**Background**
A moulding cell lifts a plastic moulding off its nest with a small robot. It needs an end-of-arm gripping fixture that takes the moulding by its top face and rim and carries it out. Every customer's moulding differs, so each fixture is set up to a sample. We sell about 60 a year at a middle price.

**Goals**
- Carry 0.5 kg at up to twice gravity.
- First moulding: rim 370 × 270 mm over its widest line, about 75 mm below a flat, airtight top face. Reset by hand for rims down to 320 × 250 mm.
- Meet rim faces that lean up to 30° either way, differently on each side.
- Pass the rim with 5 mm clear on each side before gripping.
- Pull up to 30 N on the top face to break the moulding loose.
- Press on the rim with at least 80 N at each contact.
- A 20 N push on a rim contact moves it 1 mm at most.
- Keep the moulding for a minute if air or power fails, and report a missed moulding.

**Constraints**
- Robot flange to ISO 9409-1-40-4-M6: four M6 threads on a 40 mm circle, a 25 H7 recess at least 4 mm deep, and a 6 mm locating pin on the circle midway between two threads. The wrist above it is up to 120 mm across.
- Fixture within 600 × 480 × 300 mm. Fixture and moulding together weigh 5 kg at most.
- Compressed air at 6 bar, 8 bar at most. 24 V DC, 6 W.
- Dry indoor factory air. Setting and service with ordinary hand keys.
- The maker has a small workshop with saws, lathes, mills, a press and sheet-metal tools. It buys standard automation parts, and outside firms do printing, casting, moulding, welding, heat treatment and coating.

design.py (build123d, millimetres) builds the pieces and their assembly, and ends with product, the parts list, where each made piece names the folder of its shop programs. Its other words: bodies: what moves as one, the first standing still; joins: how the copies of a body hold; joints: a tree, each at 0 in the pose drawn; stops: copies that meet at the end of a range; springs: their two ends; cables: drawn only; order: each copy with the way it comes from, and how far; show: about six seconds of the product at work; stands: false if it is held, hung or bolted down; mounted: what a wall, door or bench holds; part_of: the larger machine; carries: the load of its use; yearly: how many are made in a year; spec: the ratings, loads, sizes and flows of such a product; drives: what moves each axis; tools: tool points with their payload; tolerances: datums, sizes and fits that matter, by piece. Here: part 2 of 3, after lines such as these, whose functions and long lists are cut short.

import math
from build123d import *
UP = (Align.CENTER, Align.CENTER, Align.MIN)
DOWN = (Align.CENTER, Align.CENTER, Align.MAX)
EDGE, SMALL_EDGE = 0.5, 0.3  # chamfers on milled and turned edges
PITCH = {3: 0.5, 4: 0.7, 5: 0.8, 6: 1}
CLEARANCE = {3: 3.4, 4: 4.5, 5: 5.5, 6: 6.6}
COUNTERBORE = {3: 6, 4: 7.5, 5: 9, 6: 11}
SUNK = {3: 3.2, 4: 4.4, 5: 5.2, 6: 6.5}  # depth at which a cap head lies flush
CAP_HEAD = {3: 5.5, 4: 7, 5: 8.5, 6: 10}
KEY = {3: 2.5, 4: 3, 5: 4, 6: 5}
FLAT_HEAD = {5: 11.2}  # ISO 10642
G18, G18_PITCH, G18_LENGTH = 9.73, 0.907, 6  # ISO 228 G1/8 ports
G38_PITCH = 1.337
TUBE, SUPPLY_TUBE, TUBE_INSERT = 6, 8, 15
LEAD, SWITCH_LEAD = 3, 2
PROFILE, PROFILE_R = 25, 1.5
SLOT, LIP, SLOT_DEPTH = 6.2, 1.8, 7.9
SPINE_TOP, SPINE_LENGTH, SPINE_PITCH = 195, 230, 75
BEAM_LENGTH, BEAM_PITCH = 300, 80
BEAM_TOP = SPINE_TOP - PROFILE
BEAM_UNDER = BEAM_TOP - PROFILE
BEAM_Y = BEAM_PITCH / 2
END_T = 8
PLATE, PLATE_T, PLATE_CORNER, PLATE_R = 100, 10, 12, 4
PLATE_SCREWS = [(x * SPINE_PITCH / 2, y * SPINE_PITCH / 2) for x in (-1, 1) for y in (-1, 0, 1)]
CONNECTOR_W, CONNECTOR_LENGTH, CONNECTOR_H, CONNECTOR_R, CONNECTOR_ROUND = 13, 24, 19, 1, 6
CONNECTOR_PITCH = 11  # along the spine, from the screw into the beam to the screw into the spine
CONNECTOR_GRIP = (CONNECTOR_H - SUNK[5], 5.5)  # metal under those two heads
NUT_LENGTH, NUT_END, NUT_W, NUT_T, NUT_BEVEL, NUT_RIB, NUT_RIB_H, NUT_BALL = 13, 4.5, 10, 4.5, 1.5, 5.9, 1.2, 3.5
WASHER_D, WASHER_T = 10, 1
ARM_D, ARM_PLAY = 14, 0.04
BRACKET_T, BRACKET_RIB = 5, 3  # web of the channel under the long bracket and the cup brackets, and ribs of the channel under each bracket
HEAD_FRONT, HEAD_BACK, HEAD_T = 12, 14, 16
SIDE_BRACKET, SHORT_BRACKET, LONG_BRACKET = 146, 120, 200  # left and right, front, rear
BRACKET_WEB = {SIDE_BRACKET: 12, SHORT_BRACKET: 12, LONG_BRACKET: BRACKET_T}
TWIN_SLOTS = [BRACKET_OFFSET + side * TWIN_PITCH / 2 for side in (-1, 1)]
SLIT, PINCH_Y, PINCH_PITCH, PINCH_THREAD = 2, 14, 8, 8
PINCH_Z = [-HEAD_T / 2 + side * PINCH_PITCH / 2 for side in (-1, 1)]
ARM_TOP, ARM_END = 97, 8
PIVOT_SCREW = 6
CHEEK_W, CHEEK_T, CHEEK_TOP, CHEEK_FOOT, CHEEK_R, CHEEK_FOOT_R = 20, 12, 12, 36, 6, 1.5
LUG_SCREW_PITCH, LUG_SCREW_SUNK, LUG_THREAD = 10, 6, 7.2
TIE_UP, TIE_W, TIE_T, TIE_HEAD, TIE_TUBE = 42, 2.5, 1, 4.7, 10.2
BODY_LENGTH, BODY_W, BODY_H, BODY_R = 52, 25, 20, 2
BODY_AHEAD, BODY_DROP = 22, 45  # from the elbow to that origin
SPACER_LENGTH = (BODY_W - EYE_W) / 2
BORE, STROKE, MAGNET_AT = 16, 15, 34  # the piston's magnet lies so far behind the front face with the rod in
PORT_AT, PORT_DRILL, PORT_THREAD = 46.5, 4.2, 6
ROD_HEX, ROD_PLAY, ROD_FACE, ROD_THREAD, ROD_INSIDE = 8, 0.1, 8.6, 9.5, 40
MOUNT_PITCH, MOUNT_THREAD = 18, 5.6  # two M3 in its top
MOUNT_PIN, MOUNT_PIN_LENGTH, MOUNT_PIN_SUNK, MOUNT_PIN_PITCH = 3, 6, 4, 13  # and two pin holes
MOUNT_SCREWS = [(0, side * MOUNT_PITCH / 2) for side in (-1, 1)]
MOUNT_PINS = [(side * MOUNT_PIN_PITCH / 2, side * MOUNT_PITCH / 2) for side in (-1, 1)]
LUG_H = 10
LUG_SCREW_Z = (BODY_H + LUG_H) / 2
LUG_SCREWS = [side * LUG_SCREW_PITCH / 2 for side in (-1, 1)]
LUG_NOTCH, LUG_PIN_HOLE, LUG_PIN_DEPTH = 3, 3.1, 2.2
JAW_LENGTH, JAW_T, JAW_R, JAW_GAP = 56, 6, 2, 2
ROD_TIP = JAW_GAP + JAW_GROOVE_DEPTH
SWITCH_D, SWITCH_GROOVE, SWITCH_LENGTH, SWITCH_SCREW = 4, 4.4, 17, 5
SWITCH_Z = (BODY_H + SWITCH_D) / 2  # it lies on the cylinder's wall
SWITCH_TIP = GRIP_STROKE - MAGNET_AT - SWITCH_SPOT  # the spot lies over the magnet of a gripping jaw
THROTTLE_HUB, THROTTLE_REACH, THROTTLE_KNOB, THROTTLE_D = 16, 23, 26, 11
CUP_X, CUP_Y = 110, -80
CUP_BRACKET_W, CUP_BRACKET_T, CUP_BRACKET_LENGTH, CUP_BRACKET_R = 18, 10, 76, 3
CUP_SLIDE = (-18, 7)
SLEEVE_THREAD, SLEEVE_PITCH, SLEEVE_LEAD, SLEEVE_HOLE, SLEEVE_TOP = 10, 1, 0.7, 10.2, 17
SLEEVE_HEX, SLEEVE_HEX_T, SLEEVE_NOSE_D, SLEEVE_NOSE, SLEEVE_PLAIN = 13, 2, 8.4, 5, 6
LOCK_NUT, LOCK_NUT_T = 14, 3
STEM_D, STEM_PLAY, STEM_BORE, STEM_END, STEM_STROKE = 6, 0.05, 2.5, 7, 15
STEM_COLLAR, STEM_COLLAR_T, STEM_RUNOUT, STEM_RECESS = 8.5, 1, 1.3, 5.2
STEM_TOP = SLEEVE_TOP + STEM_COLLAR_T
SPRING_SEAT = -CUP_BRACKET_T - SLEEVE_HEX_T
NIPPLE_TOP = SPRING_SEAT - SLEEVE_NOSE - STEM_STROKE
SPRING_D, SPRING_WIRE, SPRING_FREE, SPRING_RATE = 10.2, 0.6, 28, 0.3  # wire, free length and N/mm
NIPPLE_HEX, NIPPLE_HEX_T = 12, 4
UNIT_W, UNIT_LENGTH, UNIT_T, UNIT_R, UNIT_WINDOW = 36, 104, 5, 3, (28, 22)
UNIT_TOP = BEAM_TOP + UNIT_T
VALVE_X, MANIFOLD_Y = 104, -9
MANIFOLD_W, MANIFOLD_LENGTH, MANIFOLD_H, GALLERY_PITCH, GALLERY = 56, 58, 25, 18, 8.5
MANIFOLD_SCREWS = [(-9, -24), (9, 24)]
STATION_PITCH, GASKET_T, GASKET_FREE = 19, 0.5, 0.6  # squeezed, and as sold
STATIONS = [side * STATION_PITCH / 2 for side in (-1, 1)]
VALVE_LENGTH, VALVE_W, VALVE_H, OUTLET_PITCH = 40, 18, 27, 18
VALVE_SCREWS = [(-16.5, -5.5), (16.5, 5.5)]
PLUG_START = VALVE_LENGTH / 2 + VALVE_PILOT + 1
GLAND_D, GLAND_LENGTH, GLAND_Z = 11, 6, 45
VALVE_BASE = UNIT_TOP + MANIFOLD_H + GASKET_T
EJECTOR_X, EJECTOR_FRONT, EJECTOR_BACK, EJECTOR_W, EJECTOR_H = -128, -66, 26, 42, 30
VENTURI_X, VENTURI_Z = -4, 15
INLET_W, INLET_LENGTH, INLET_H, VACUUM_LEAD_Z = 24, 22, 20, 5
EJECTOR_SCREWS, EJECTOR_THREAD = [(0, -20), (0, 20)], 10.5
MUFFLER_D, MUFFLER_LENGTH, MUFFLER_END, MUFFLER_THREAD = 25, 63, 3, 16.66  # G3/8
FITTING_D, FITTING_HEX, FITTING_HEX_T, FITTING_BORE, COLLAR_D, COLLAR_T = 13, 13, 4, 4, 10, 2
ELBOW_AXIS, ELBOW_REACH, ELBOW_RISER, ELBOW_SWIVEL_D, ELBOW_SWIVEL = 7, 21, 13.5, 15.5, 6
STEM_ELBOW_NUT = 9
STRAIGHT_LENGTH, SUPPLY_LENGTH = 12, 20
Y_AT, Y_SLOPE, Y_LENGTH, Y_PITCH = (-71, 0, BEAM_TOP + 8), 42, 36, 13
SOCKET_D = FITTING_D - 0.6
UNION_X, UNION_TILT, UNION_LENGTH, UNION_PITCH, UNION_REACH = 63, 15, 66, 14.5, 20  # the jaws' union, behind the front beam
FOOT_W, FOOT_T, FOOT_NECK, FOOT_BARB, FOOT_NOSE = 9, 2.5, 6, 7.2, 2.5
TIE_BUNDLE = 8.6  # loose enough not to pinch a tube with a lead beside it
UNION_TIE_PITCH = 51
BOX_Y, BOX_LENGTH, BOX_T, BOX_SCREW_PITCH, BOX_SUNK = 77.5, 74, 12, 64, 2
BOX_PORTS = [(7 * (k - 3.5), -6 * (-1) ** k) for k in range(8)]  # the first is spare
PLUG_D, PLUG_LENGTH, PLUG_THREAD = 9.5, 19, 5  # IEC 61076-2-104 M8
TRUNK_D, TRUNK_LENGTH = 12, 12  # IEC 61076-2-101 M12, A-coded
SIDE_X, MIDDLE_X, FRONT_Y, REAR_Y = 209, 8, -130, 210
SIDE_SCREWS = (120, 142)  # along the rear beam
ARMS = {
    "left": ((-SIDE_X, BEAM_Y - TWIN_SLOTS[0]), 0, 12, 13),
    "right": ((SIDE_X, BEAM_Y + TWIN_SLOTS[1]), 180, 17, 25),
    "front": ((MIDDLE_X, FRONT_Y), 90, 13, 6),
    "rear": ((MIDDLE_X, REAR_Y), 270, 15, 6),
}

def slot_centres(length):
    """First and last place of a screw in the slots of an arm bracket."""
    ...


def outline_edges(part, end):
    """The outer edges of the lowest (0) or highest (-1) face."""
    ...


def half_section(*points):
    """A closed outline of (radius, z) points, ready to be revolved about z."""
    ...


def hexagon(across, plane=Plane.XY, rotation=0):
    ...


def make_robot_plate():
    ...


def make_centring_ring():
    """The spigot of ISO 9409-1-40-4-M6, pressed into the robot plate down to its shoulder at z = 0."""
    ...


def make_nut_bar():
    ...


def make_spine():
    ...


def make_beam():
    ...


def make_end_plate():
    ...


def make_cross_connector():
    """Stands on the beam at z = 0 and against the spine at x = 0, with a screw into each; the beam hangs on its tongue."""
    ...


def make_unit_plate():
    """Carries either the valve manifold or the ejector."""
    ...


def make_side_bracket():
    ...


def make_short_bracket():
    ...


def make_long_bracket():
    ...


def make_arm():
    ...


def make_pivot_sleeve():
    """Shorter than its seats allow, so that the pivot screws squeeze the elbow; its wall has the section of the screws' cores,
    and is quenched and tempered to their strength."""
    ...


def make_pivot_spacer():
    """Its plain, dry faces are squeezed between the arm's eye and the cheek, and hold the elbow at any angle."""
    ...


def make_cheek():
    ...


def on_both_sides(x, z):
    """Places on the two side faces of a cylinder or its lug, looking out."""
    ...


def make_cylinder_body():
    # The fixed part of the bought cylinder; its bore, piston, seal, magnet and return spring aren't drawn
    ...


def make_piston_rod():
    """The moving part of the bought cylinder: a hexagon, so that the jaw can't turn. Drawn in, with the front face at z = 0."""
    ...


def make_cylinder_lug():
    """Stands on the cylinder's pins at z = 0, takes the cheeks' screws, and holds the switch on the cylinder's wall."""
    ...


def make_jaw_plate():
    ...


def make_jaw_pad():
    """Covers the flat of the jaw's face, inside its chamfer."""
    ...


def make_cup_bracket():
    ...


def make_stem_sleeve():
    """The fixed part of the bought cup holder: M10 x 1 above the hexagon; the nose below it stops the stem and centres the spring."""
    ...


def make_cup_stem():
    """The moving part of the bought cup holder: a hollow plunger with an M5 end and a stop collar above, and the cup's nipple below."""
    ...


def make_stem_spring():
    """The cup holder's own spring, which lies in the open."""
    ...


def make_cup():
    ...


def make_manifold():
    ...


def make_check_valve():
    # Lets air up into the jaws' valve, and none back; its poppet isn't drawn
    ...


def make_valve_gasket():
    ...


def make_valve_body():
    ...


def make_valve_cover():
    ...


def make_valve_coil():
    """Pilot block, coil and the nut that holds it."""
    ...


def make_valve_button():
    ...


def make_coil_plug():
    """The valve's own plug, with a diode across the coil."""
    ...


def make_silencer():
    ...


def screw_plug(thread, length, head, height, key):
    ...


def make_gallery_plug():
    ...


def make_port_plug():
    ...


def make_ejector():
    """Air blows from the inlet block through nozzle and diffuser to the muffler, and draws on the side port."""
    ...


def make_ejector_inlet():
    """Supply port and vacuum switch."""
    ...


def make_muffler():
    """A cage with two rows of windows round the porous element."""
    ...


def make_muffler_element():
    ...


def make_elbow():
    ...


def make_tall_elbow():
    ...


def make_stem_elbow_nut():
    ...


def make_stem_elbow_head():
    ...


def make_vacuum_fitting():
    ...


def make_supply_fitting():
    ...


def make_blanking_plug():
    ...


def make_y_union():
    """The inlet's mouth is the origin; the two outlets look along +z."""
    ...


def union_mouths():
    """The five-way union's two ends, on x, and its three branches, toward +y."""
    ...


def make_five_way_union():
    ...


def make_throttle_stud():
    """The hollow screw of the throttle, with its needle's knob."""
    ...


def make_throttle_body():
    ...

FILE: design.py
def make_cable_tie():
    """Drawn tight round the arm and the tube on its +y side; the switch's lead lies between them."""
    arm, tube = (ARM_D - ARM_PLAY) / 2, TIE_TUBE - ARM_D / 2
    slope = math.asin((arm - tube) / TIE_TUBE)
    with BuildPart() as tie:
        with BuildSketch():
            for more, mode in ((TIE_T, Mode.ADD), (0, Mode.SUBTRACT)):
                side = [((r + more) * math.cos(slope), y + (r + more) * math.sin(slope)) for y, r in ((0, arm), (TIE_TUBE, tube))]
                Polygon(*side, *[(-x, y) for x, y in side[::-1]], align=None, mode=mode)
                Circle(arm + more, mode=mode)
                with Locations((0, TIE_TUBE)):
                    Circle(tube + more, mode=mode)
        extrude(amount=TIE_W / 2, both=True)
        with Locations((0, -ARM_D / 2)):
            Box(5, 3.6, TIE_HEAD, align=(Align.CENTER, Align.MAX, Align.CENTER))  # ratchet head
    return tie.part


def footed_tie(bundle):
    """Its foot snaps under the lips of a slot in the face z = 0; the bundle runs along x."""
    middle = FOOT_T + bundle / 2
    with BuildPart() as tie:
        revolve(half_section((0, 0), (FOOT_NECK / 2, 0), (FOOT_NECK / 2, -LIP), (FOOT_BARB / 2, -LIP), (FOOT_NECK / 2 - 1, -LIP - FOOT_NOSE),
                             (0, -LIP - FOOT_NOSE)), axis=Axis.Z)
        Box(FOOT_W, TIE_T * 2, LIP + FOOT_NOSE, align=DOWN, mode=Mode.SUBTRACT)  # lets the barbs spring in
        Box(FOOT_W, FOOT_W, FOOT_T, align=UP)
        with BuildSketch(Plane.YZ):
            with Locations((0, middle)):
                Circle(bundle / 2 + TIE_T)
                Circle(bundle / 2, mode=Mode.SUBTRACT)
        extrude(amount=TIE_W / 2, both=True)
    return tie.part


def make_slot_tie():
    return footed_tie(TIE_BUNDLE)


def make_union_tie():
    return footed_tie(SOCKET_D)


# ---------------------------------------------------------------- bought: electrics


def make_jaw_switch():
    with BuildPart() as switch:
        Cylinder(SWITCH_D / 2, SWITCH_LENGTH, align=UP)
        with Locations((0, 0, SWITCH_LENGTH)):
            Hole(SWITCH_LEAD / 2 + 0.1, 3)
    return switch.part


def make_distributor():
    """Eight keyed M8 sockets on its face and the M12 plug to the robot underneath."""
    with BuildPart() as box:
        with BuildSketch():
            RectangleRounded(BOX_LENGTH, PROFILE - 1, 2)
        extrude(amount=BOX_T)
        with Locations((0, 0, BOX_T)):
            with Locations(*BOX_PORTS):
                Hole(8 / 2, PLUG_THREAD + 1)
            with GridLocations(BOX_SCREW_PITCH, 0, 2, 1):
                CounterBoreHole(CLEARANCE[5] / 2, COUNTERBORE[5] / 2, BOX_SUNK)
        with Locations(Pos(BOX_LENGTH / 2 - TRUNK_D, -(PROFILE - 1) / 2, BOX_T / 2) * Rot(90, 0, 0)):
            Cylinder(TRUNK_D / 2 - 0.1, TRUNK_LENGTH, align=UP)
            with Locations((0, 0, TRUNK_LENGTH)):
                Hole(4.2, 8)
                for radius, pins in ((3, 9), (1.2, 3)):
                    with PolarLocations(radius, pins):
                        Cylinder(0.3, 8, align=DOWN)
    return box.part


def make_socket_cap():
    return screw_plug(8, PLUG_THREAD, PLUG_D, 3, 4)


def make_lead_plug():
    with BuildPart() as plug:
        revolve(half_section((0, -PLUG_THREAD), (4, -PLUG_THREAD), (4, 0), (PLUG_D / 2, 0), (PLUG_D / 2, 7), (4, 7), (4, 13), (2.5, PLUG_LENGTH),
                             (LEAD / 2 + 0.1, PLUG_LENGTH), (LEAD / 2 + 0.1, 13), (0, 13)), axis=Axis.Z)
    return plug.part


# ---------------------------------------------------------------- bought: fasteners


def cap_screw(d, length):
    with BuildPart() as screw:
        Cylinder(CAP_HEAD[d] / 2, d, align=UP)
        chamfer(outline_edges(screw, -1), 0.08 * d)
        Cylinder(d / 2, length, align=DOWN)
        chamfer(outline_edges(screw, 0), 0.12 * d)
        extrude(hexagon(KEY[d], Plane.XY.offset(d)), amount=-0.55 * d, mode=Mode.SUBTRACT)
    return screw.part


def countersunk_screw(d, length):
    with BuildPart() as screw:
        revolve(half_section((0, 0), (FLAT_HEAD[d] / 2, 0), (d / 2, (d - FLAT_HEAD[d]) / 2), (d / 2, 0.1 * d - length), (0.4 * d, -length),
                             (0, -length)), axis=Axis.Z)
        extrude(hexagon(KEY[d] * 0.75), amount=-0.44 * d, mode=Mode.SUBTRACT)
    return screw.part


def set_screw(d, length):
    with BuildPart() as screw:
        Cylinder(d / 2, length, align=DOWN)
        chamfer(outline_edges(screw, 0), 0.12 * d)
        extrude(hexagon(d / 2), amount=-0.7 * d, mode=Mode.SUBTRACT)
    return screw.part


def make_washer():
    with BuildPart() as washer:
        Cylinder(WASHER_D / 2, WASHER_T, align=UP)
        Hole(5.3 / 2)
    return washer.part


def make_slot_nut():
    """Bears under the lips at z = 0; the slot runs along x. Its sprung ball, drawn pressed in by the slot's floor, keeps it where it is put."""
    with BuildPart() as nut:
        with Locations((NUT_LENGTH / 2 - NUT_END, 0)):
            Box(NUT_LENGTH, NUT_W, NUT_T, align=DOWN)
            chamfer(nut.edges().filter_by(Axis.X).group_by(Axis.Z)[0], NUT_BEVEL)
            Box(NUT_LENGTH, NUT_RIB, NUT_RIB_H, align=UP)
        with Locations((NUT_LENGTH - NUT_END - NUT_BALL / 2 - 1, 0, LIP - SLOT_DEPTH + NUT_BALL / 2)):
            Sphere(NUT_BALL / 2)
        Hole(5 / 2)
    return nut.part


def make_lock_nut():
    with BuildPart() as nut:
        revolve(half_section((SLEEVE_THREAD / 2, 0), (0.58 * LOCK_NUT, 0), (0.58 * LOCK_NUT, LOCK_NUT_T - 0.7), (0.49 * LOCK_NUT, LOCK_NUT_T),
                             (SLEEVE_THREAD / 2, LOCK_NUT_T)), axis=Axis.Z)
        extrude(hexagon(LOCK_NUT), amount=LOCK_NUT_T, mode=Mode.INTERSECT)
    return nut.part


def make_lug_pin():
    with BuildPart() as pin:
        Cylinder(MOUNT_PIN / 2, MOUNT_PIN_LENGTH, align=UP)
        chamfer(pin.edges().filter_by(GeomType.CIRCLE), SMALL_EDGE)
    return pin.part


# ---------------------------------------------------------------- places

ALONG_X, ALONG_Y, FLIP = Rot(0, 90, 0), Rot(-90, 0, 0), Rot(180, 0, 0)  # turn +z to +x, to +y and to -z
SIDES = (-1, 1)

bracket_at = {name: Pos(*place, BEAM_UNDER) * Rot(0, 0, way) for name, (place, way, _, _) in ARMS.items()}
arm_at = {name: bracket_at[name] * Pos(0, 0, proud - ARM_TOP) for name, (_, _, proud, _) in ARMS.items()}
fork_at = {name: arm_at[name] * Rot(0, tilt, 0) for name, (_, _, _, tilt) in ARMS.items()}
body_at = {name: fork_at[name] * Pos(BODY_AHEAD, 0, -BODY_DROP) for name in ARMS}
lug_at = [body_at[name] * Pos(-BODY_AHEAD, 0, BODY_H / 2) for name in ARMS]
cheek_at = [fork_at[name] * Rot(0, 0, turn) * Rot(90, 0, 0) * Pos(0, 0, BODY_W / 2) for name in ARMS for turn in (0, 180)]
jaw_at = [body_at[name] * ALONG_X * Pos(0, 0, JAW_GAP) for name in ARMS]
throttle_at = [body_at[name] * on_both_sides(-PORT_AT, 0)[1] for name in ARMS]
cup_at = [Pos(side * CUP_X, CUP_Y, BEAM_UNDER) for side in SIDES]
stem_elbow_at = [at * Pos(0, 0, STEM_TOP + STEM_ELBOW_NUT) * Rot(0, 0, way) for at, way in zip(cup_at, (0, 180))]
end_at = [Rot(0, 0, turn) * Pos(0, -SPINE_LENGTH / 2, SPINE_TOP - PROFILE / 2) * Rot(90, 0, 0) for turn in (0, 180)]
connector_at = [Pos((spine * SPINE_PITCH - PROFILE) / 2, beam * BEAM_Y, BEAM_TOP) for beam in SIDES for spine in SIDES]  # on the left of both spines
unit_at = [Pos(x, 0, BEAM_TOP) for x in (EJECTOR_X, VALVE_X)]
ejector_at = Pos(EJECTOR_X, 0, UNIT_TOP)
muffler_at = ejector_at * Pos(VENTURI_X, EJECTOR_FRONT, VENTURI_Z) * Rot(90, 0, 0)
manifold_at = Pos(VALVE_X, MANIFOLD_Y, UNIT_TOP)
valve_at = [Pos(VALVE_X, MANIFOLD_Y + y, VALVE_BASE) for y in STATIONS]
box_at = Pos((PROFILE - SPINE_PITCH) / 2, BOX_Y, SPINE_TOP - PROFILE / 2) * Rot(0, 0, 90) * Rot(90, 0, 0)
cap_at, *plug_at = [box_at * Pos(x, y, BOX_T) for x, y in BOX_PORTS]
y_at = Pos(*Y_AT) * Rot(0, 90 + Y_SLOPE, 0)


def behind_beam(beam, x):
    """A place on the slot in the rear face of the front (-1) or rear (1) beam; x runs along it."""
    return Pos(x, beam * BEAM_Y + PROFILE / 2, BEAM_TOP - PROFILE / 2) * ALONG_Y


def under_beam(beam, x):
    """A place on the slot in a beam's underside; x runs across it, to the front."""
    return Pos(x, beam * BEAM_Y, BEAM_UNDER) * Rot(0, 0, -90) * FLIP


def under_spine(spine, y):
    """A place on the slot in the underside of the left (-1) or right (1) spine; x runs along it, to the rear."""
    return Pos(spine * SPINE_PITCH / 2, y, BEAM_TOP) * Rot(0, 0, 90) * FLIP


union_tie_at = [behind_beam(-1, UNION_X + side * UNION_TIE_PITCH / 2) for side in SIDES]
union_at = Pos((behind_beam(-1, UNION_X) * Pos(0, 0, FOOT_T + SOCKET_D / 2)).position) * Rot(UNION_TILT, 0, 0)

# The ties on the frame: the profile that each snaps into, and its place
TIES = {
    "left tube": ("Beam-1", behind_beam(-1, -55)),
    "right tube": ("Beam-1", behind_beam(-1, 125)),
    "front tube": ("Beam-1", under_beam(-1, -19)),
    "left cup": ("Beam-1", under_beam(-1, -30)),
    "right cup": ("Beam-1", under_beam(-1, 30)),
    "front lead": ("Beam-2", under_beam(1, -19)),
    "left leads": ("Beam-2", behind_beam(1, -100)),
    "ejector tube": ("Beam-2", behind_beam(1, 0)),
    "right leads": ("Beam-2", behind_beam(1, 100)),
    "robot's lead": ("Spine-1", under_spine(-1, 70)),
    "rear tube": ("Spine-2", under_spine(1, 105)),
    "robot's hose": ("Spine-2", Pos((SPINE_PITCH + PROFILE) / 2, 85, SPINE_TOP - PROFILE / 2) * ALONG_X * Rot(0, 0, 90)),
}


def gallery_at(k, end):
    """Mouth of the manifold's left (-1), middle (0) or right (1) gallery, at the front (-1) or the rear (1)."""
    return manifold_at * Pos(k * GALLERY_PITCH, end * MANIFOLD_LENGTH / 2, MANIFOLD_H / 2) * Rot(-end * 90, 0, 0)


# Each valve has its left outlet, 4, blanked, and works by outlet 2, which is live at rest; the front valve's long elbows reach over the rear valve's
outlet_at = [[at * Pos(side * OUTLET_PITCH / 2, 0, VALVE_H) for side in SIDES] for at in valve_at]
tall_elbow_at = [at * Rot(0, 0, way) for at, way in zip(outlet_at[0], (103, 90))]
elbow_at = [at * Rot(0, 0, way) for at, way in zip([*outlet_at[1], ejector_at * Pos(VENTURI_X, EJECTOR_BACK + INLET_LENGTH / 2, INLET_H)], (128, 90, 0))]
HEAD_MOUTH = Pos(ELBOW_REACH, 0, ELBOW_AXIS) * ALONG_X
elbow_mouths = [at * Pos(0, 0, FITTING_HEX_T) * HEAD_MOUTH for at in elbow_at]
tall_elbow_mouths = [at * Pos(0, 0, FITTING_HEX_T + ELBOW_RISER) * HEAD_MOUTH for at in tall_elbow_at]
vacuum_port_at = ejector_at * Pos(EJECTOR_W / 2, 0, VENTURI_Z) * ALONG_X
vacuum_switch_at = ejector_at * Pos(VENTURI_X, EJECTOR_BACK + INLET_LENGTH, VACUUM_LEAD_Z) * ALONG_Y
switch_at = {name: body_at[name] * Pos(SWITCH_TIP, 0, SWITCH_Z) * ALONG_X for name in ARMS}
throttle_mouths = {name: at * Pos(0, 0, THROTTLE_HUB) * Rot(90, 0, 0) * Pos(0, 0, THROTTLE_REACH) for name, at in zip(ARMS, throttle_at)}
y_mouths = [y_at * Pos(0, side * Y_PITCH / 2, Y_LENGTH) for side in SIDES]
jaw_mouths = {name: union_at * at for name, at in zip(("left", "right", "front", "rear", "feed"), union_mouths())}
gland_mouths = [at * Pos(PLUG_START - GLAND_LENGTH, 0, GLAND_Z) * Rot(0, -90, 0) for at in valve_at]
plug_mouths = [at * Pos(0, 0, PLUG_LENGTH) for at in plug_at]

# Where screws enter the slots: +z looks out of the profile, x runs along the slot, toward the nut's ball
HALF_TURN = {-1: Rot(0, 0, 0), 1: Rot(0, 0, 180)}  # keeps a nut's long end inside the profile, and off its neighbour
beam_slots = [at * Pos(-CONNECTOR_W / 2, 0, 0) for at in connector_at]
spine_slots = [at * Pos(0, -CONNECTOR_PITCH, PROFILE / 2) * Rot(0, -90, 0) * Rot(0, 0, -90) for at in connector_at]
unit_slots = [at * Pos(0, side * BEAM_Y, 0) for at in unit_at for side in SIDES]
bracket_slots = [Pos(side * x, BEAM_Y, BEAM_UNDER) * FLIP * HALF_TURN[side] for side in SIDES for x in SIDE_SCREWS]
bracket_slots += [Pos(MIDDLE_X + side * y, side * BEAM_Y, BEAM_UNDER) * FLIP * HALF_TURN[-side * twin] for side in SIDES for twin, y in zip(SIDES, TWIN_SLOTS)]
cup_slots = [Pos(side * CUP_X, -BEAM_Y, BEAM_UNDER) * FLIP for side in SIDES]
box_slots = [box_at * Pos(side * BOX_SCREW_PITCH / 2, 0, 0) * HALF_TURN[side] for side in SIDES]
slots = beam_slots + spine_slots + unit_slots + bracket_slots + cup_slots + box_slots
reach_washer_at = [at * Pos(0, 0, BRACKET_WEB[SHORT_BRACKET]) for at in bracket_slots[:-2]]
washer_at = [at * Pos(0, 0, BRACKET_T) for at in bracket_slots[-2:] + cup_slots]

if __name__ == "__main__":
    nut_bar, spine, beam, end_plate = make_nut_bar(), make_spine(), make_beam(), make_end_plate()
    cross_connector, unit_plate, side_bracket = make_cross_connector(), make_unit_plate(), make_side_bracket()
    arm, pivot_sleeve, pivot_spacer, cheek, jaw_plate = make_arm(), make_pivot_sleeve(), make_pivot_spacer(), make_cheek(), make_jaw_plate()
    cylinder_body, piston_rod, cylinder_lug, jaw_switch = make_cylinder_body(), make_piston_rod(), make_cylinder_lug(), make_jaw_switch()
    cup_bracket, stem_sleeve, cup_stem = make_cup_bracket(), make_stem_sleeve(), make_cup_stem()
    stem_spring, cup, lock_nut, cable_tie = make_stem_spring(), make_cup(), make_lock_nut(), make_cable_tie()
    valve_gasket, valve_body, valve_cover, valve_coil = make_valve_gasket(), make_valve_body(), make_valve_cover(), make_valve_coil()
    valve_button, coil_plug, silencer, gallery_plug = make_valve_button(), make_coil_plug(), make_silencer(), make_gallery_plug()
    elbow, tall_elbow, blanking_plug, port_plug = make_elbow(), make_tall_elbow(), make_blanking_plug(), make_port_plug()
    stem_elbow_head, stem_elbow_nut, lead_plug = make_stem_elbow_head(), make_stem_elbow_nut(), make_lead_plug()
    throttle_stud, throttle_body, washer, slot_nut = make_throttle_stud(), make_throttle_body(), make_washer(), make_slot_nut()
    m5x12, m5x16, m5x20, m4x12, m4x25 = cap_screw(5, 12), cap_screw(5, 16), cap_screw(5, 20), cap_screw(4, 12), cap_screw(4, 25)
    m3x16, m3x30, flat_m5x12, m6x12 = cap_screw(3, 16), cap_screw(3, 30), countersunk_screw(5, 12), cap_screw(PIVOT_SCREW, 12)
    jaw_pad, lug_pin, slot_tie, union_tie = make_jaw_pad(), make_lug_pin(), make_slot_tie(), make_union_tie()
    m4x14, m3x12, switch_screw = cap_screw(4, 14), cap_screw(3, 12), set_screw(3, SWITCH_SCREW)

    assembly = Compound(children=[
        Pos(0, 0, SPINE_TOP) * make_robot_plate(),  # Robot plate-1
        Pos(0, 0, SPINE_TOP + PLATE_T) * make_centring_ring(),  # Centring ring-1
        *[Pos(x, y, SPINE_TOP + PLATE_T - SUNK[5]) * m5x12 for x, y in PLATE_SCREWS],  # Plate screw
        *[Pos(side * SPINE_PITCH / 2, 0, SPINE_TOP - LIP) * Rot(0, 0, 90) * nut_bar for side in SIDES],  # Nut bar
        *[Pos(side * SPINE_PITCH / 2, 0, SPINE_TOP - PROFILE / 2) * ALONG_Y * spine for side in SIDES],  # Spine
        *[at * end_plate for at in end_at],  # End plate
        *[at * Pos(side * SPINE_PITCH / 2, 0, END_T - SUNK[5]) * m5x16 for at in end_at for side in SIDES],  # End screw
        *[Pos(0, side * BEAM_Y, BEAM_TOP - PROFILE / 2) * ALONG_X * beam for side in SIDES],  # Beam
        *[at * Pos(0, 0, -LIP) * slot_nut for at in slots],  # Slot nut
        *[at * cross_connector for at in connector_at],  # Cross connector
        *[at * Pos(0, 0, CONNECTOR_GRIP[0]) * m5x20 for at in beam_slots],  # Beam screw
        *[at * Pos(0, 0, CONNECTOR_GRIP[1]) * m5x16 for at in spine_slots],  # Spine screw
        *[at * washer for at in reach_washer_at],  # Reach washer
        *[at * Pos(0, 0, WASHER_T) * m5x20 for at in reach_washer_at],  # Reach screw
        *[at * washer for at in washer_at],  # Washer
        *[at * Pos(0, 0, WASHER_T) * m5x12 for at in washer_at],  # Bracket screw
        *[bracket_at[name] * side_bracket for name in ("left", "right")],  # Side bracket
        bracket_at["front"] * make_short_bracket(),  # Short bracket-1
        bracket_at["rear"] * make_long_bracket(),  # Long bracket-1
        *[at * Pos(SUNK[3] - HEAD_FRONT, PINCH_Y, z) * Rot(0, -90, 0) * m3x16 for at in bracket_at.values() for z in PINCH_Z],  # Pinch screw
        *[at * arm for at in arm_at.values()],  # Arm
        *[arm_at[name] * Pos(0, 0, TIE_UP) * cable_tie for name in ARMS],  # Cable tie
        *[at * ALONG_Y * pivot_sleeve for at in fork_at.values()],  # Pivot sleeve
        *[at * Pos(0, 0, -SPACER_LENGTH) * pivot_spacer for at in cheek_at],  # Pivot spacer
        *[at * cheek for at in cheek_at],  # Cheek
        *[at * Pos(0, 0, CHEEK_T - SUNK[PIVOT_SCREW]) * m6x12 for at in cheek_at],  # Pivot screw
        *[at * Pos(x, LUG_SCREW_Z - BODY_DROP, CHEEK_T - LUG_SCREW_SUNK) * m4x12 for at in cheek_at for x in LUG_SCREWS],  # Lug screw
        *[body_at[name] * cylinder_body for name in ARMS],  # Cylinder body
        *[body_at[name] * ALONG_X * piston_rod for name in ARMS],  # Piston rod
        *[at * Pos(x, y, -MOUNT_PIN_SUNK) * lug_pin for at in lug_at for x, y in MOUNT_PINS],  # Lug pin
        *[at * cylinder_lug for at in lug_at],  # Cylinder lug
        *[at * Pos(x, y, LUG_H - LUG_NOTCH) * m3x12 for at in lug_at for x, y in MOUNT_SCREWS],  # Cylinder screw
        *[at * jaw_plate for at in jaw_at],  # Jaw plate
        *[at * Pos(0, 0, JAW_T) * flat_m5x12 for at in jaw_at],  # Jaw screw
        *[at * Pos(0, 0, JAW_T) * jaw_pad for at in jaw_at],  # Jaw pad
        *[body_at[name] * on_both_sides(-PORT_AT, 0)[0] * port_plug for name in ARMS],  # Port plug
        *[at * throttle_stud for at in throttle_at],  # Throttle stud
        *[at * throttle_body for at in throttle_at],  # Throttle body
        *[at * jaw_switch for at in switch_at.values()],  # Jaw switch
        *[body_at[name] * Pos(-BODY_AHEAD, 0, SWITCH_Z + SWITCH_D / 2 + SWITCH_SCREW) * switch_screw for name in ARMS],  # Switch screw
        *[at * Rot(0, 0, 90) * cup_bracket for at in cup_at],  # Cup bracket
        *[at * stem_sleeve for at in cup_at],  # Stem sleeve
        *[at * lock_nut for at in cup_at],  # Lock nut
        *[at * cup_stem for at in cup_at],  # Cup stem
        *[at * Pos(0, 0, NIPPLE_TOP) * stem_spring for at in cup_at],  # Stem spring
        *[at * Pos(0, 0, NIPPLE_TOP - NIPPLE_HEX_T) * cup for at in cup_at],  # Cup
        *[at * Pos(0, 0, STEM_TOP) * stem_elbow_nut for at in cup_at],  # Stem elbow nut
        *[at * stem_elbow_head for at in stem_elbow_at],  # Stem elbow head
        *[at * unit_plate for at in unit_at],  # Unit plate
        *[at * Pos(0, 0, UNIT_T) * flat_m5x12 for at in unit_slots],  # Unit screw
        ejector_at * make_ejector(),  # Ejector-1
        ejector_at * make_ejector_inlet(),  # Ejector inlet-1
        *[unit_at[0] * Pos(x, y) * FLIP * m4x14 for x, y in EJECTOR_SCREWS],  # Ejector screw
        muffler_at * make_muffler(),  # Muffler-1
        muffler_at * make_muffler_element(),  # Muffler element-1
        vacuum_port_at * make_vacuum_fitting(),  # Vacuum fitting-1
        y_at * make_y_union(),  # Y union-1
        manifold_at * make_manifold(),  # Manifold-1
        *[manifold_at * Pos(x, y, MANIFOLD_H - SUNK[4]) * m4x25 for x, y in MANIFOLD_SCREWS],  # Manifold screw
        manifold_at * Pos(0, STATIONS[1], MANIFOLD_H) * make_check_valve(),  # Check valve-1
        *[gallery_at(side, -1) * silencer for side in SIDES],  # Silencer
        *[gallery_at(k, end) * gallery_plug for k, end in ((0, -1), (-1, 1), (1, 1))],  # Gallery plug
        gallery_at(0, 1) * make_supply_fitting(),  # Supply fitting-1
        *[at * Pos(0, 0, -GASKET_T) * valve_gasket for at in valve_at],  # Valve gasket
        *[at * valve_body for at in valve_at],  # Valve body
        *[at * valve_cover for at in valve_at],  # Valve cover
        *[at * valve_coil for at in valve_at],  # Valve coil
        *[at * valve_button for at in valve_at],  # Valve button
        *[at * coil_plug for at in valve_at],  # Coil plug
        *[at * Pos(x, y, VALVE_H - SUNK[3]) * m3x30 for at in valve_at for x, y in VALVE_SCREWS],  # Valve screw
        *[at * elbow for at in elbow_at],  # Elbow
        *[at * tall_elbow for at in tall_elbow_at],  # Tall elbow
        *[mouths[0] * blanking_plug for mouths in (tall_elbow_mouths, elbow_mouths)],  # Blanking plug
        union_at * make_five_way_union(),  # Five-way union-1
        *[at * union_tie for at in union_tie_at],  # Union tie
        *[at * slot_tie for _, at in TIES.values()],  # Slot tie
        box_at * make_distributor(),  # Distributor-1
        *[at * Pos(0, 0, BOX_T - BOX_SUNK) * m5x16 for at in box_slots],  # Distributor screw
        cap_at * make_socket_cap(),  # Socket cap-1
        *[at * lead_plug for at in plug_at],  # Lead plug
    ])


# ---------------------------------------------------------------- product


def made(folder, material, finish, **more):
    return {"folder": folder, "material": material, "finish": finish, **more}


def bought(name, material, finish, grams, *threads, **more):
    return {"bought": name, "material": material, "finish": finish, "grams": grams, **({"threads": list(threads)} if threads else {}), **more}


def thread(male, d, pitch, start, end):
    return {"male": male, "d": d, "pitch": pitch, "from": list(start), "to": list(end)}


def port(start, way):
    """A G1/8 port that runs inward from start."""
    return thread(False, G18, G18_PITCH, start, Vector(start) + Vector(way) * (G18_LENGTH + 2))


def stainless(size):
    return {"bought": size, "finish": "stainless steel"}


def blackened(size):
    return {"bought": size, "finish": "blackened steel"}


ALLOY, BLACK, CLEAR = "aluminium 6061-T6", "black anodised", "aluminium"
G18_STUD = thread(True, G18, G18_PITCH, (0, 0, 0), (0, 0, -G18_LENGTH))
M5_STUD = thread(True, 5, PITCH[5], (0, 0, 0), (0, 0, -4))
VALVE = "pneumatic solenoid valve 5/2, outlet 2 open at rest, G1/8, 24 V DC 1.5 W, for a manifold, with plug"
EJECTOR = "vacuum ejector, nozzle 1.2, G1/8, 85 kPa vacuum, with 24 V PNP vacuum switch"
CYLINDER = f"mini block air cylinder {BORE} x {STROKE}, single-acting, spring return, magnetic piston, non-rotating rod, inside thread M5, 8 bar"
HOLDER = f"sprung cup holder (level compensator) M10x1, stroke {STEM_STROKE}, M5 end, spring {SPRING_RATE} N/mm, {SPRING_FREE} mm free"
MUFFLER = "exhaust muffler G3/8, plastic cage with porous element"
SCREW_AND_WASHER = "hexagon socket screw M5x12 with captive washer, A2"
LONG_SCREW_AND_WASHER = "hexagon socket screw M5x20 with captive washer, A2"
STEM_ELBOW, THROTTLE = "push-in elbow M5 female, 6 mm tube, 10 bar", "one-way throttle, banjo M5, 6 mm tube, meter-in"

# Fittings, throttles and plugs come with a sealing ring under the hexagon, and seals and collets inside, none of them drawn
PIECES = {
    "Robot plate": made("robot_plate", ALLOY, BLACK),
    "Centring ring": made("centring_ring", "free-cutting steel 11SMnPb30", "blackened steel"),
    "Nut bar": made("nut_bar", "mild steel S235", "zinc steel"),
    "Spine": made("spine", "aluminium 6063-T6", CLEAR),
    "Beam": made("beam", "aluminium 6063-T6", CLEAR),
    "End plate": made("end_plate", ALLOY, BLACK),
    "Cross connector": made("cross_connector", ALLOY, BLACK),
    "Unit plate": made("unit_plate", ALLOY, CLEAR),
    "Side bracket": made("side_bracket", ALLOY, BLACK),
    "Short bracket": made("short_bracket", ALLOY, BLACK),
    "Long bracket": made("long_bracket", ALLOY, BLACK),
    "Arm": made("arm", ALLOY, BLACK),
    "Pivot sleeve": made("pivot_sleeve", "alloy steel 42CrMo4", "blackened steel"),
    "Pivot spacer": made("pivot_spacer", ALLOY, CLEAR),
    "Cheek": made("cheek", ALLOY, BLACK),
    "Cylinder lug": made("cylinder_lug", ALLOY, CLEAR),
    "Jaw plate": made("jaw_plate", ALLOY, CLEAR),
    "Jaw pad": made("jaw_pad", "rubber NBR", "black rubber"),
    "Cup bracket": made("cup_bracket", ALLOY, BLACK),
    "Cylinder body": bought(CYLINDER, "aluminium", CLEAR, 58,
                            *[thread(False, 5, PITCH[5], at.position, (at * Pos(0, 0, -PORT_THREAD)).position) for at in on_both_sides(-PORT_AT, 0)],
                            *[thread(False, 3, PITCH[3], (x - BODY_AHEAD, y, BODY_H / 2), (x - BODY_AHEAD, y, BODY_H / 2 - MOUNT_THREAD))
                              for x, y in MOUNT_SCREWS]),
    "Piston rod": bought(CYLINDER, "stainless steel", "stainless steel", 18, thread(False, 5, PITCH[5], (0, 0, ROD_TIP), (0, 0, ROD_TIP - ROD_THREAD))),
    "Stem sleeve": bought(HOLDER, "steel", "blackened steel", 13,
                          thread(True, SLEEVE_THREAD, SLEEVE_PITCH, (0, 0, SLEEVE_PLAIN - CUP_BRACKET_T), (0, 0, SLEEVE_TOP))),
    "Cup stem": bought(HOLDER, "steel", "blackened steel", 17, thread(True, 5, PITCH[5], (0, 0, STEM_TOP + STEM_RUNOUT), (0, 0, STEM_TOP + STEM_END))),
    "Stem spring": bought(HOLDER, "spring steel", "blackened steel", 0.5),
    "Cup": bought("bellows suction cup 30 mm, 2.5 folds, silicone, 24 N", "silicone rubber", "#b8352e rubber", 5),
    "Jaw switch": bought(f"magnetic switch {SWITCH_D} x {SWITCH_LENGTH}, on at 3 mT, 24 V PNP, with lead", "pbt", "black plastic", 1),
    "Throttle stud": bought(THROTTLE, "brass", "nickel", 6, M5_STUD),
    "Throttle body": bought(THROTTLE, "pbt", "white plastic", 3),
    "Port plug": bought("screw plug M5 with sealing ring", "brass", "nickel", 1.6, M5_STUD),
    "Stem elbow nut": bought(STEM_ELBOW, "brass", "nickel", 4, thread(False, 5, PITCH[5], (0, 0, STEM_RUNOUT), (0, 0, STEM_END + 1))),
    "Stem elbow head": bought(STEM_ELBOW, "pbt", "black plastic", 4),
    "Lock nut": bought("thin panel nut M10x1, hexagon 14, 3 thick, brass", "brass", "nickel", 2.5,
                       thread(False, SLEEVE_THREAD, SLEEVE_PITCH, (0, 0, 0), (0, 0, LOCK_NUT_T))),
    "Ejector": bought(EJECTOR, "pa6", "#1b9ad6 plastic", 90, port((EJECTOR_W / 2, 0, VENTURI_Z), (-1, 0, 0)),
                      thread(False, MUFFLER_THREAD, G38_PITCH, (VENTURI_X, EJECTOR_FRONT, VENTURI_Z), (VENTURI_X, EJECTOR_FRONT + 10, VENTURI_Z)),
                      *[thread(False, 4, PITCH[4], (x, y, 0), (x, y, EJECTOR_THREAD)) for x, y in EJECTOR_SCREWS]),
    "Ejector inlet": bought(EJECTOR, "aluminium", CLEAR, 25, port((VENTURI_X, EJECTOR_BACK + INLET_LENGTH / 2, INLET_H), (0, 0, -1))),
    "Muffler": bought(MUFFLER, "pa6", "black plastic", 8, thread(True, MUFFLER_THREAD, G38_PITCH, (0, 0, 0), (0, 0, -8))),
    "Muffler element": bought(MUFFLER, "hdpe", "white plastic", 6),
    "Vacuum fitting": bought("push-in fitting G1/8, 6 mm tube, straight, 10 bar", "brass", "nickel", 8, G18_STUD),
    "Y union": bought("push-in Y union, 6 mm tube, 10 bar", "pbt", "black plastic", 8),
    "Five-way union": bought("push-in five-way union, 6 mm tube, 10 bar", "pbt", "black plastic", 14),
    "Check valve": bought("non-return valve, insert cartridge 6 x 7, opens at 0.1 bar, 10 bar", "brass", "brass", 1),

    "Manifold": bought("valve manifold, 2 stations, G1/8", "aluminium", CLEAR, 160,
                       *[port((k * GALLERY_PITCH, end * MANIFOLD_LENGTH / 2, MANIFOLD_H / 2), (0, -end, 0)) for k in (-1, 0, 1) for end in SIDES],
                       *[thread(False, 3, PITCH[3], (x, y + station, MANIFOLD_H), (x, y + station, MANIFOLD_H - 7)) for x, y in VALVE_SCREWS
                         for station in STATIONS]),
    "Valve gasket": bought("manifold gasket for a G1/8 valve", "rubber NBR", "black rubber", 0.4),
    "Valve body": bought(VALVE, "aluminium", "#e4e6ea paint", 42, *[port((side * OUTLET_PITCH / 2, 0, VALVE_H), (0, 0, -1)) for side in SIDES]),
    "Valve cover": bought(VALVE, "pa6", "black plastic", 3),
    "Valve coil": bought(VALVE, "pa6 over copper", "black plastic", 45),
    "Valve button": bought(VALVE, "pom", "#a02848 plastic", 0.2),
    "Coil plug": bought(VALVE, "pa6", "black plastic", 10),
    "Silencer": bought("flat sintered silencer G1/8", "brass", "brass", 7, G18_STUD),
    "Gallery plug": bought("port plug G1/8 with sealing ring, hexagon socket 5", "mild steel", "blackened steel", 6, G18_STUD),
    "Supply fitting": bought("push-in fitting G1/8, 8 mm tube, straight, 10 bar", "brass", "nickel", 13, G18_STUD),
    "Elbow": bought("push-in male elbow G1/8 for 6 mm tube, black", "pbt and brass", "black plastic", 11, G18_STUD),
    "Tall elbow": bought("push-in long male elbow G1/8 for 6 mm tube, black", "pbt and brass", "black plastic", 18, G18_STUD),
    "Blanking plug": bought("push-in blanking plug, 6 mm", "pom", "black plastic", 0.8),
    "Cable tie": bought("cable tie 2.5 x 100, nylon, 80 N", "pa66", "black plastic", 0.3, flexible=True),
    "Slot tie": bought("cable tie 2.5 x 100 with a snap-in foot for slot 6, nylon, 80 N", "pa66", "black plastic", 0.5, flexible=True),
    "Union tie": bought("cable tie 2.5 x 160 with a snap-in foot for slot 6, nylon, 80 N", "pa66", "black plastic", 0.5, flexible=True),
    "Socket cap": bought("screw cap for an M8 socket", "pa6", "black plastic", 0.5, thread(True, 8, 1, (0, 0, 0), (0, 0, -PLUG_THREAD))),
    "Distributor": bought("passive distributor, 8 x M8 to M12 12 pins, 24 V 1.5 A", "pa6", "black plastic", 42,
                          *[thread(False, 8, 1, (x, y, BOX_T), (x, y, BOX_T - PLUG_THREAD - 1)) for x, y in BOX_PORTS]),
    "Lead plug": bought("moulded M8 plug on its lead, 3 pins, keyed, 3 A", "pa6", "black plastic", 4, thread(True, 8, 1, (0, 0, 0), (0, 0, -PLUG_THREAD))),
    "Slot nut": bought("T-slot nut for profile, slot 6, M5, with sprung ball, steel", "mild steel", "zinc steel", 4.2,
                       thread(False, 5, PITCH[5], (0, 0, NUT_RIB_H), (0, 0, -NUT_T))),
    "Washer": bought(SCREW_AND_WASHER, "stainless steel", "stainless steel", 0.4),
    "Bracket screw": bought(SCREW_AND_WASHER, "stainless steel", "stainless steel", 3.4, thread(True, 5, PITCH[5], (0, 0, -2), (0, 0, -12))),
    "Reach washer": bought(LONG_SCREW_AND_WASHER, "stainless steel", "stainless steel", 0.4),
    "Reach screw": bought(LONG_SCREW_AND_WASHER, "stainless steel", "stainless steel", 4.6, thread(True, 5, PITCH[5], (0, 0, -2), (0, 0, -20))),
    "Plate screw": stainless("ISO4762 M5x12"),
    "Pivot screw": {"bought": "ISO4762 M6x12", "finish": "zinc steel"},  # class 8.8, tightened to 10 N m
    "End screw": stainless("ISO4762 M5x16"),
    "Beam screw": stainless("ISO4762 M5x20"),
    "Spine screw": stainless("ISO4762 M5x16"),
    "Distributor screw": blackened("ISO4762 M5x16"),
    "Unit screw": stainless("ISO10642 M5x12"),
    "Lug screw": blackened("ISO4762 M4x12"),
    "Ejector screw": blackened("ISO4762 M4x14"),
    "Manifold screw": blackened("ISO4762 M4x25"),
    "Pinch screw": stainless("ISO4762 M3x16"),
    "Valve screw": stainless("ISO4762 M3x30"),
    "Jaw screw": stainless("ISO10642 M5x12"),  # tightened to 4 N m
    "Cylinder screw": blackened("ISO4762 M3x12"),  # class 12.9, tightened to 1.5 N m
    "Lug pin": {"bought": f"ISO2338 {MOUNT_PIN}x{MOUNT_PIN_LENGTH}"},
    "Switch screw": blackened(f"ISO4026 M3x{SWITCH_SCREW}"),
}


def copies(piece, *numbers):
    return [f"{piece}-{n}" for n in numbers]


def run(piece, first, count):
    return copies(piece, *range(first, first + count))


def point(at, x=0, y=0, z=0):
    return list((at * Pos(x, y, z)).position)


def way(at, x=0, y=0, z=0):
    return list((at * Pos(x, y, z)).position - at.position)


def put(names, come_from, travel):
    return {"put": names, "from": list(come_from), "travel": travel}


def bracket_of(name):
    return {"front": "Short bracket-1", "rear": "Long bracket-1"}.get(name, f"Side bracket-{list(ARMS).index(name) + 1}")


def line(d, *through):
    return {"d": d, "finish": "black plastic", "through": [[body, list(at), list(along)] for body, at, along in through]}


def on(body, at, place, along):
    """A point of a tube or lead, given in the coordinates of a moving piece."""
    return body, point(at, *place), way(at, *along)


def into(body, mouth, depth=2):
    return on(body, mouth, (0, 0, -depth), (0, 0, -1))


def out_of(body, mouth, depth=2):
    return on(body, mouth, (0, 0, -depth), (0, 0, 1))


def via(*points):
    """Points on the frame that a tube or lead passes, each with the way that it runs there."""
    return [("frame", at, along) for at, along in points]


# Jaws: rated and peak are the cylinder's push at full stroke, at 6 and 8 bar; all is sized for the most, at 8 bar as the stroke begins
JAW_RATED, JAW_PEAK, JAW_MOST, JAW_SPEED, PAYLOAD_KG = 94, 134, 155, 150, 0.5
ELBOW_SWING = 129  # from the upright, until pad or cylinder meets the arm

bodies, joints, stops, joins, springs, drives = {"frame": ["Robot plate-1"]}, [], [], [], [], []

# Travel of each arm bracket, outward and inward, and what it meets there, with its slot nuts left where they are.
# With the screws slack, the nuts and so every bracket also slide along the beams, and a cup bracket swivels on its screw
SLIDES = {}
for k, name in enumerate(("left", "right")):
    first, last = slot_centres(SIDE_BRACKET)
    SLIDES[name] = ((SIDE_X - SIDE_SCREWS[0] - last, f"Reach screw-{2 * k + 1}"), (SIDE_X - SIDE_SCREWS[1] - first, f"Reach screw-{2 * k + 2}"))
TAIL_GAP = REAR_Y - FRONT_Y - SHORT_BRACKET - LONG_BRACKET + 2 * HEAD_FRONT
SLIDES["front"] = ((-FRONT_Y - BEAM_Y - slot_centres(SHORT_BRACKET)[1], "Reach screw-5"), (TAIL_GAP, "Long bracket-1"))
SLIDES["rear"] = ((REAR_Y - BEAM_Y - slot_centres(LONG_BRACKET)[1], "Bracket screw-1"), (TAIL_GAP, "Short bracket-1"))

# An arm is in use no lower than with its top flush in the bracket; the rest of its slide only takes it out.
# An elbow is reset with one pivot screw slack.
for k, (name, (_, _, proud, tilt)) in enumerate(ARMS.items()):
    n, pair, bracket = k + 1, 2 * k + 1, bracket_of(name)
    highest = TIE_UP + TIE_HEAD / 2  # the tie meets the bracket when the arm is pushed up
    bodies[f"{name} bracket"] = [bracket, *run("Pinch screw", pair, 2)]
    bodies[f"{name} arm"] = [f"Arm-{n}", f"Cable tie-{n}"]
    bodies[f"{name} fork"] = [f"Pivot sleeve-{n}", *run("Pivot spacer", pair, 2), *run("Cheek", pair, 2), *run("Pivot screw", pair, 2),
                              *run("Lug screw", 4 * k + 1, 4)]
    joints += [
        {"name": f"{name} reach", "type": "slide", "on": "frame", "moves": f"{name} bracket", "at": point(bracket_at[name]),
         "axis": way(bracket_at[name], x=1),
         "range": [travel for travel, _ in SLIDES[name]], "holds_by": [bracket, "Beam-1" if name == "front" else "Beam-2"]},
        {"name": f"{name} height", "type": "turn-slide", "on": f"{name} bracket", "moves": f"{name} arm", "at": point(bracket_at[name]), "axis": [0, 0, -1],
         "range": {"slide": [proud + HEAD_T - ARM_TOP + highest, proud + HEAD_T], "turn": [-180, 180]}, "comes_out": True,
         "holds_by": [bracket, f"Arm-{n}"]},
        {"name": f"{name} elbow", "type": "hinge", "on": f"{name} arm", "moves": f"{name} fork", "at": point(arm_at[name]), "axis": way(arm_at[name], y=1),
         "range": [-ELBOW_SWING - tilt, ELBOW_SWING - tilt], "holds_by": [f"Pivot spacer-{pair}", f"Arm-{n}"]},
    ]
    stops += [{"joint": f"{name} reach", "at": travel, "between": [bracket, meets]} for travel, meets in SLIDES[name]]
    bodies[f"{name} fork"] += [f"{piece}-{n}" for piece in ("Cylinder body", "Cylinder lug", "Port plug", "Throttle stud", "Throttle body",
                                                            "Jaw switch", "Switch screw")]
    bodies[f"{name} fork"] += [*run("Lug pin", pair, 2), *run("Cylinder screw", pair, 2)]
    bodies[f"{name} jaw"] = [f"{piece}-{n}" for piece in ("Piston rod", "Jaw plate", "Jaw screw", "Jaw pad")]
    joints.append({"name": f"{name} grip", "type": "slide", "on": f"{name} fork", "moves": f"{name} jaw", "at": point(body_at[name]),
                   "axis": way(body_at[name], x=1), "range": [0, STROKE]})
    drives.append({"joint": f"{name} grip", "by": [f"Cylinder body-{n}", f"Piston rod-{n}"], "rated": JAW_RATED, "peak": JAW_PEAK, "speed": JAW_SPEED})
    joins += [[pin, f"Cylinder body-{n}", "press"] for pin in run("Lug pin", pair, 2)]
    joins.append([f"Cable tie-{n}", f"Arm-{n}", "tie"])
    joins.append([f"Jaw screw-{n}", f"Piston rod-{n}", "glue"])  # threadlocker
    joins.append([f"Jaw pad-{n}", f"Jaw plate-{n}", "glue"])

# A stem can also turn in its sleeve as far as its tube allows, and the bellows fold up by some 12 more under vacuum
for n, (name, at) in enumerate(zip(("left", "right"), cup_at), 1):
    bodies[f"{name} cup bracket"] = [f"{piece}-{n}" for piece in ("Cup bracket", "Stem sleeve", "Lock nut", "Stem spring")]
    bodies[f"{name} cup"] = [f"{piece}-{n}" for piece in ("Cup stem", "Cup", "Stem elbow nut", "Stem elbow head")]
    joints += [
        {"name": f"{name} cup reach", "type": "slide", "on": "frame", "moves": f"{name} cup bracket", "at": point(at), "axis": [0, 1, 0],
         "range": list(CUP_SLIDE), "holds_by": [f"Cup bracket-{n}", "Beam-1"]},
        {"name": f"{name} stem", "type": "slide", "on": f"{name} cup bracket", "moves": f"{name} cup", "at": point(at), "axis": [0, 0, 1],
         "range": [0, STEM_STROKE]},
    ]
    stops += [{"joint": f"{name} cup reach", "at": travel, "between": [f"Cup bracket-{n}", f"Bracket screw-{2 + n}"]} for travel in CUP_SLIDE]
    stops += [{"joint": f"{name} stem", "at": 0, "between": [f"Cup stem-{n}", f"Stem sleeve-{n}"]},
              {"joint": f"{name} stem", "at": STEM_STROKE, "between": [f"Cup stem-{n}", f"Stem sleeve-{n}"]}]
    springs.append({"copy": f"Stem spring-{n}", "from": [f"{name} cup", point(at, z=NIPPLE_TOP)], "to": [f"{name} cup bracket", point(at, z=SPRING_SEAT)]})
    joins.append([f"Cup-{n}", f"Cup stem-{n}", "snap"])
    joins.append([f"Stem elbow head-{n}", f"Stem elbow nut-{n}", "press"])  # sold as one; the head swivels stiffly on its seal
joins.append(["Centring ring-1", "Robot plate-1", "press"])
joins += [["Blanking plug-1", "Tall elbow-1", "press"], ["Blanking plug-2", "Elbow-1", "press"]]  # held by the elbows' collets
joins += [[f"Slot tie-{n}", profile, "snap"] for n, (profile, _) in enumerate(TIES.values(), 1)]
joins += [[f"Union tie-{n}", other, how] for n in (1, 2) for other, how in (("Beam-1", "snap"), ("Five-way union-1", "tie"))]

ABOVE, BELOW, LEFT, RIGHT, FRONT, REAR = (0, 0, 1), (0, 0, -1), (-1, 0, 0), (1, 0, 0), (0, -1, 0), (0, 1, 0)


def arm_steps(name):
    """A cylinder takes its lug, switch, fittings and jaw; then its elbow is built, dry. The arm is then pushed up into its bracket."""
    k = list(ARMS).index(name)
    n, pair = k + 1, 2 * k + 1
    inward, outward, up, near, far = (way(body_at[name], *axis) for axis in (RIGHT, LEFT, ABOVE, FRONT, REAR))
    steps = [
        put([f"Cylinder body-{n}", f"Piston rod-{n}"], up, 40), put(run("Lug pin", pair, 2), up, 10),
        put([f"Cylinder lug-{n}"], up, 10), put(run("Cylinder screw", pair, 2), up, 20),
        put([f"Jaw switch-{n}"], inward, 35), put([f"Switch screw-{n}"], up, 10),
        put([f"Port plug-{n}"], near, 10), put([f"Throttle stud-{n}", f"Throttle body-{n}"], far, 10),
        put([f"Jaw plate-{n}"], inward, 10), put([f"Jaw screw-{n}"], inward, 15), put([f"Jaw pad-{n}"], inward, 10),
        put([f"Cheek-{pair}"], near, 20), put(run("Lug screw", 4 * k + 1, 2), near, 20),
        put([f"Pivot sleeve-{n}"], far, 10), put([f"Pivot screw-{pair}"], near, 20),
        put([f"Pivot spacer-{pair}"], far, 35), put([f"Arm-{n}"], far, 30), put([f"Pivot spacer-{pair + 1}"], far, 20),
        put([f"Cheek-{pair + 1}"], far, 20), put(run("Lug screw", 4 * k + 3, 2), far, 20), put([f"Pivot screw-{pair + 1}"], far, 20),
    ]
    return [{"group": f"{name} hand", "steps": steps}, put([f"@{name} hand"], BELOW, 40), put(run("Pinch screw", pair, 2), way(bracket_at[name], x=-1), 22)]


def cup_steps(n):
    steps = [
        put([f"Cup bracket-{n}"], ABOVE, 20), put([f"Stem sleeve-{n}", f"Cup stem-{n}", f"Stem spring-{n}"], BELOW, 40),
        put([f"Lock nut-{n}"], ABOVE, 30), put([f"Cup-{n}"], BELOW, 12), put([f"Stem elbow nut-{n}", f"Stem elbow head-{n}"], ABOVE, 12),
    ]
    return [{"group": f"cup unit {n}", "steps": steps}, put([f"@cup unit {n}"], FRONT, 50), put([f"Bracket screw-{2 + n}", f"Washer-{2 + n}"], BELOW, 20)]


def valve_steps(n):
    parts = [f"{piece}-{n}" for piece in ("Valve body", "Valve cover", "Valve coil", "Valve button", "Coil plug")]
    return [put([f"Valve gasket-{n}"], ABOVE, 40), put(parts, ABOVE, 60), put(run("Valve screw", 2 * n - 1, 2), ABOVE, 35)]


def beam_steps(n, nuts):
    steps = [put([f"Beam-{n}"], BELOW, 30), put(copies("Slot nut", *nuts), RIGHT, BEAM_LENGTH)]
    return [{"group": f"beam {n}", "steps": steps}, put([f"@beam {n}"], BELOW, 30)]


# The unit plates' countersunk screws set the beams' pitch before the beams go under the spines, whose holes have placed the connectors
ladder = [*beam_steps(1, (1, 2, 9, 11, 17, 18, 21, 22)), put(run("Unit plate", 1, 2), ABOVE, 20), put(copies("Unit screw", 1, 3), ABOVE, 15),
          *beam_steps(2, (3, 4, 10, 12, 13, 14, 15, 16, 19, 20)), put(copies("Unit screw", 2, 4), ABOVE, 15)]

# Every screw and lock nut goes in with medium threadlocker, a cup stem's end with thread sealant; only the rods' are listed as joins
order = [
    put(["Spine-1"], ABOVE, 30), put(["Nut bar-1", *copies("Slot nut", 5, 7, 23, 24)], REAR, SPINE_LENGTH),
    put(copies("Cross connector", 1, 3), LEFT, 20), put(copies("Spine screw", 1, 3), LEFT, 20),
    put(["Distributor-1"], RIGHT, 20), put(run("Distributor screw", 1, 2), RIGHT, 20), put(["Socket cap-1"], RIGHT, 10),
    {"group": "right spine", "steps": [put(["Spine-2"], ABOVE, 30), put(["Nut bar-2", *copies("Slot nut", 6, 8)], REAR, SPINE_LENGTH),
                                       put(copies("Cross connector", 2, 4), LEFT, 20), put(copies("Spine screw", 2, 4), LEFT, 20)]},
    put(["End plate-1"], FRONT, 15), put(["End screw-1"], FRONT, 25), put(["@right spine"], ABOVE, 30), put(["End screw-2"], FRONT, 25),
    put(["End plate-2"], REAR, 15), put(run("End screw", 3, 2), REAR, 25),
    {"group": "ladder", "steps": ladder}, put(["@ladder"], BELOW, 30), put(run("Beam screw", 1, 4), ABOVE, 30),
    {"group": "robot face", "steps": [put(["Robot plate-1"], ABOVE, 20), put(["Centring ring-1"], ABOVE, 15)]},
    put(["@robot face"], ABOVE, 20), put(run("Plate screw", 1, 6), ABOVE, 20),
    put(["Ejector-1", "Ejector inlet-1"], ABOVE, 20), put(run("Ejector screw", 1, 2), BELOW, 20),
    put(["Muffler-1", "Muffler element-1"], FRONT, 15), put(["Vacuum fitting-1"], RIGHT, 10), put(["Elbow-3"], ABOVE, 12),
    put(["Manifold-1"], ABOVE, 20), put(run("Manifold screw", 1, 2), ABOVE, 30), put(["Check valve-1"], ABOVE, 10),
    put([*run("Silencer", 1, 2), "Gallery plug-1"], FRONT, 12), put([*run("Gallery plug", 2, 2), "Supply fitting-1"], REAR, 12),
    *valve_steps(1), *valve_steps(2),
    put(run("Elbow", 1, 2), ABOVE, 25), put(run("Tall elbow", 1, 2), ABOVE, 25),
    put(["Blanking plug-1"], way(tall_elbow_at[0], x=1), 20), put(["Blanking plug-2"], way(elbow_at[0], x=1), 20),
    *[put([f"Slot tie-{n}"], way(at, z=1), 6) for n, (_, at) in enumerate(TIES.values(), 1)],
    put(["Y union-1"], BELOW, 60),
    {"group": "jaws' union", "steps": [put(["Five-way union-1"], BELOW, 20), {"put": run("Union tie", 1, 2), "in_place": "tied"}]},
    {"put": ["@jaws' union"], "path": [[0, 6, 0], [0, 0, -40]]},
    put([*run("Side bracket", 1, 2), "Short bracket-1", "Long bracket-1"], BELOW, 20), *[put([f"Reach screw-{n}", f"Reach washer-{n}"], BELOW, 25) for n in range(1, 7)],
    *[put([f"Bracket screw-{n}", f"Washer-{n}"], BELOW, 20) for n in (1, 2)],
    *cup_steps(1), *cup_steps(2),
    *[step for name in ARMS for step in arm_steps(name)],
    *[{"put": copies("Lead plug", *row), "path": [[2 * PLUG_THREAD, 0, 0], [0, 0, 40]]} for row in ((2, 4, 6), (1, 3, 5, 7))],
    {"put": run("Cable tie", 1, 4), "in_place": "tied"},
]


def tied(name, sense=1, beside=(0, 0)):
    """The point at which a tube or lead passes one of the frame's ties; beside makes room for its neighbours."""
    return on("frame", TIES[name][1], (0, beside[0], FOOT_T + TIE_BUNDLE / 2 + beside[1]), (sense, 0, 0))


def jaw_tube(name, slack, *points):
    """From the five-way union along the frame, through the tie on the arm and in a slack bow to the throttle."""
    arm = f"{name} arm"
    return line(TUBE, out_of("frame", jaw_mouths[name]), *points, on(arm, arm_at[name], (0, TIE_TUBE, TIE_UP), (-1, 0, -4)),
                on(arm, arm_at[name], *slack), into(f"{name} fork", throttle_mouths[name]))


def switch_lead(name, plug, *points):
    # From the switch in the cylinder's lug, up the arm through the tie, and along the frame to its port
    arm, fork = f"{name} arm", f"{name} fork"
    return line(SWITCH_LEAD, out_of(fork, switch_at[name] * Pos(0, 0, SWITCH_LENGTH)), on(fork, fork_at[name], (19, 1, -22), (1, 1, 8)),
                on(arm, arm_at[name], (6, 8, 20), (-1, 0, 8)), on(arm, arm_at[name], (3.6, 7.3, TIE_UP), ABOVE), *points,
                into("frame", plug_mouths[plug]))


# Air: 6 bar from the robot into the supply fitting. The front valve feeds the ejector, which draws on both cups through the Y union;
#   the rear valve feeds the four cylinders through the five-way union and their throttles.
#   Both valves hold at rest, and let go only while their coil is on: a stop or a loss of 24 V leaves the vacuum on and the jaws shut.
#   If the air fails, the check valve under the rear valve keeps the jaws shut. The cups only peel the moulding off; the jaws carry it.
# 24 V DC, 0.3 A: from a fused supply in the robot's controller, by the robot's own lead with an angled M12 socket,
#   to the distributor (24 V, 0 V, two outputs, five inputs). That lead and the robot's hose each have a tie of their own on a spine.
#   Outputs, 0.06 A each: the front coil on port 5 and the rear coil on port 3, each with a diode in its plug.
#   Inputs, PNP, 10 mA each: the vacuum switch on port 2; the left, right, front and rear jaw switches on ports 4, 6, 7 and 8.
#   A jaw switch is set to be on near the gripping stroke, and off when its jaw is open or has missed the part.
# The stop button is the cell's: it cuts both outputs.
# Between the beams, tubes and leads keep clear of the way up to the four flange screws.
# Tubes are cut and leads tied once the arms are set; they then have slack for the strokes and for fine setting only
cables = [
    line(TUBE, out_of("frame", tall_elbow_mouths[1]), *via(((103, 57, 221), (-4, 4, -8)), ((68, 76, 180), (-4, 0, -9)), ((36, 65, 153), (-10, -2, 0))),
         tied("ejector tube", -1), *via(((-37, 62, 161), (-10, 0, 2)), ((-71, 56, 180), (-7, -4, 6))), into("frame", elbow_mouths[2])),
    line(TUBE, out_of("frame", vacuum_port_at * Pos(0, 0, STRAIGHT_LENGTH)), into("frame", y_at * FLIP)),
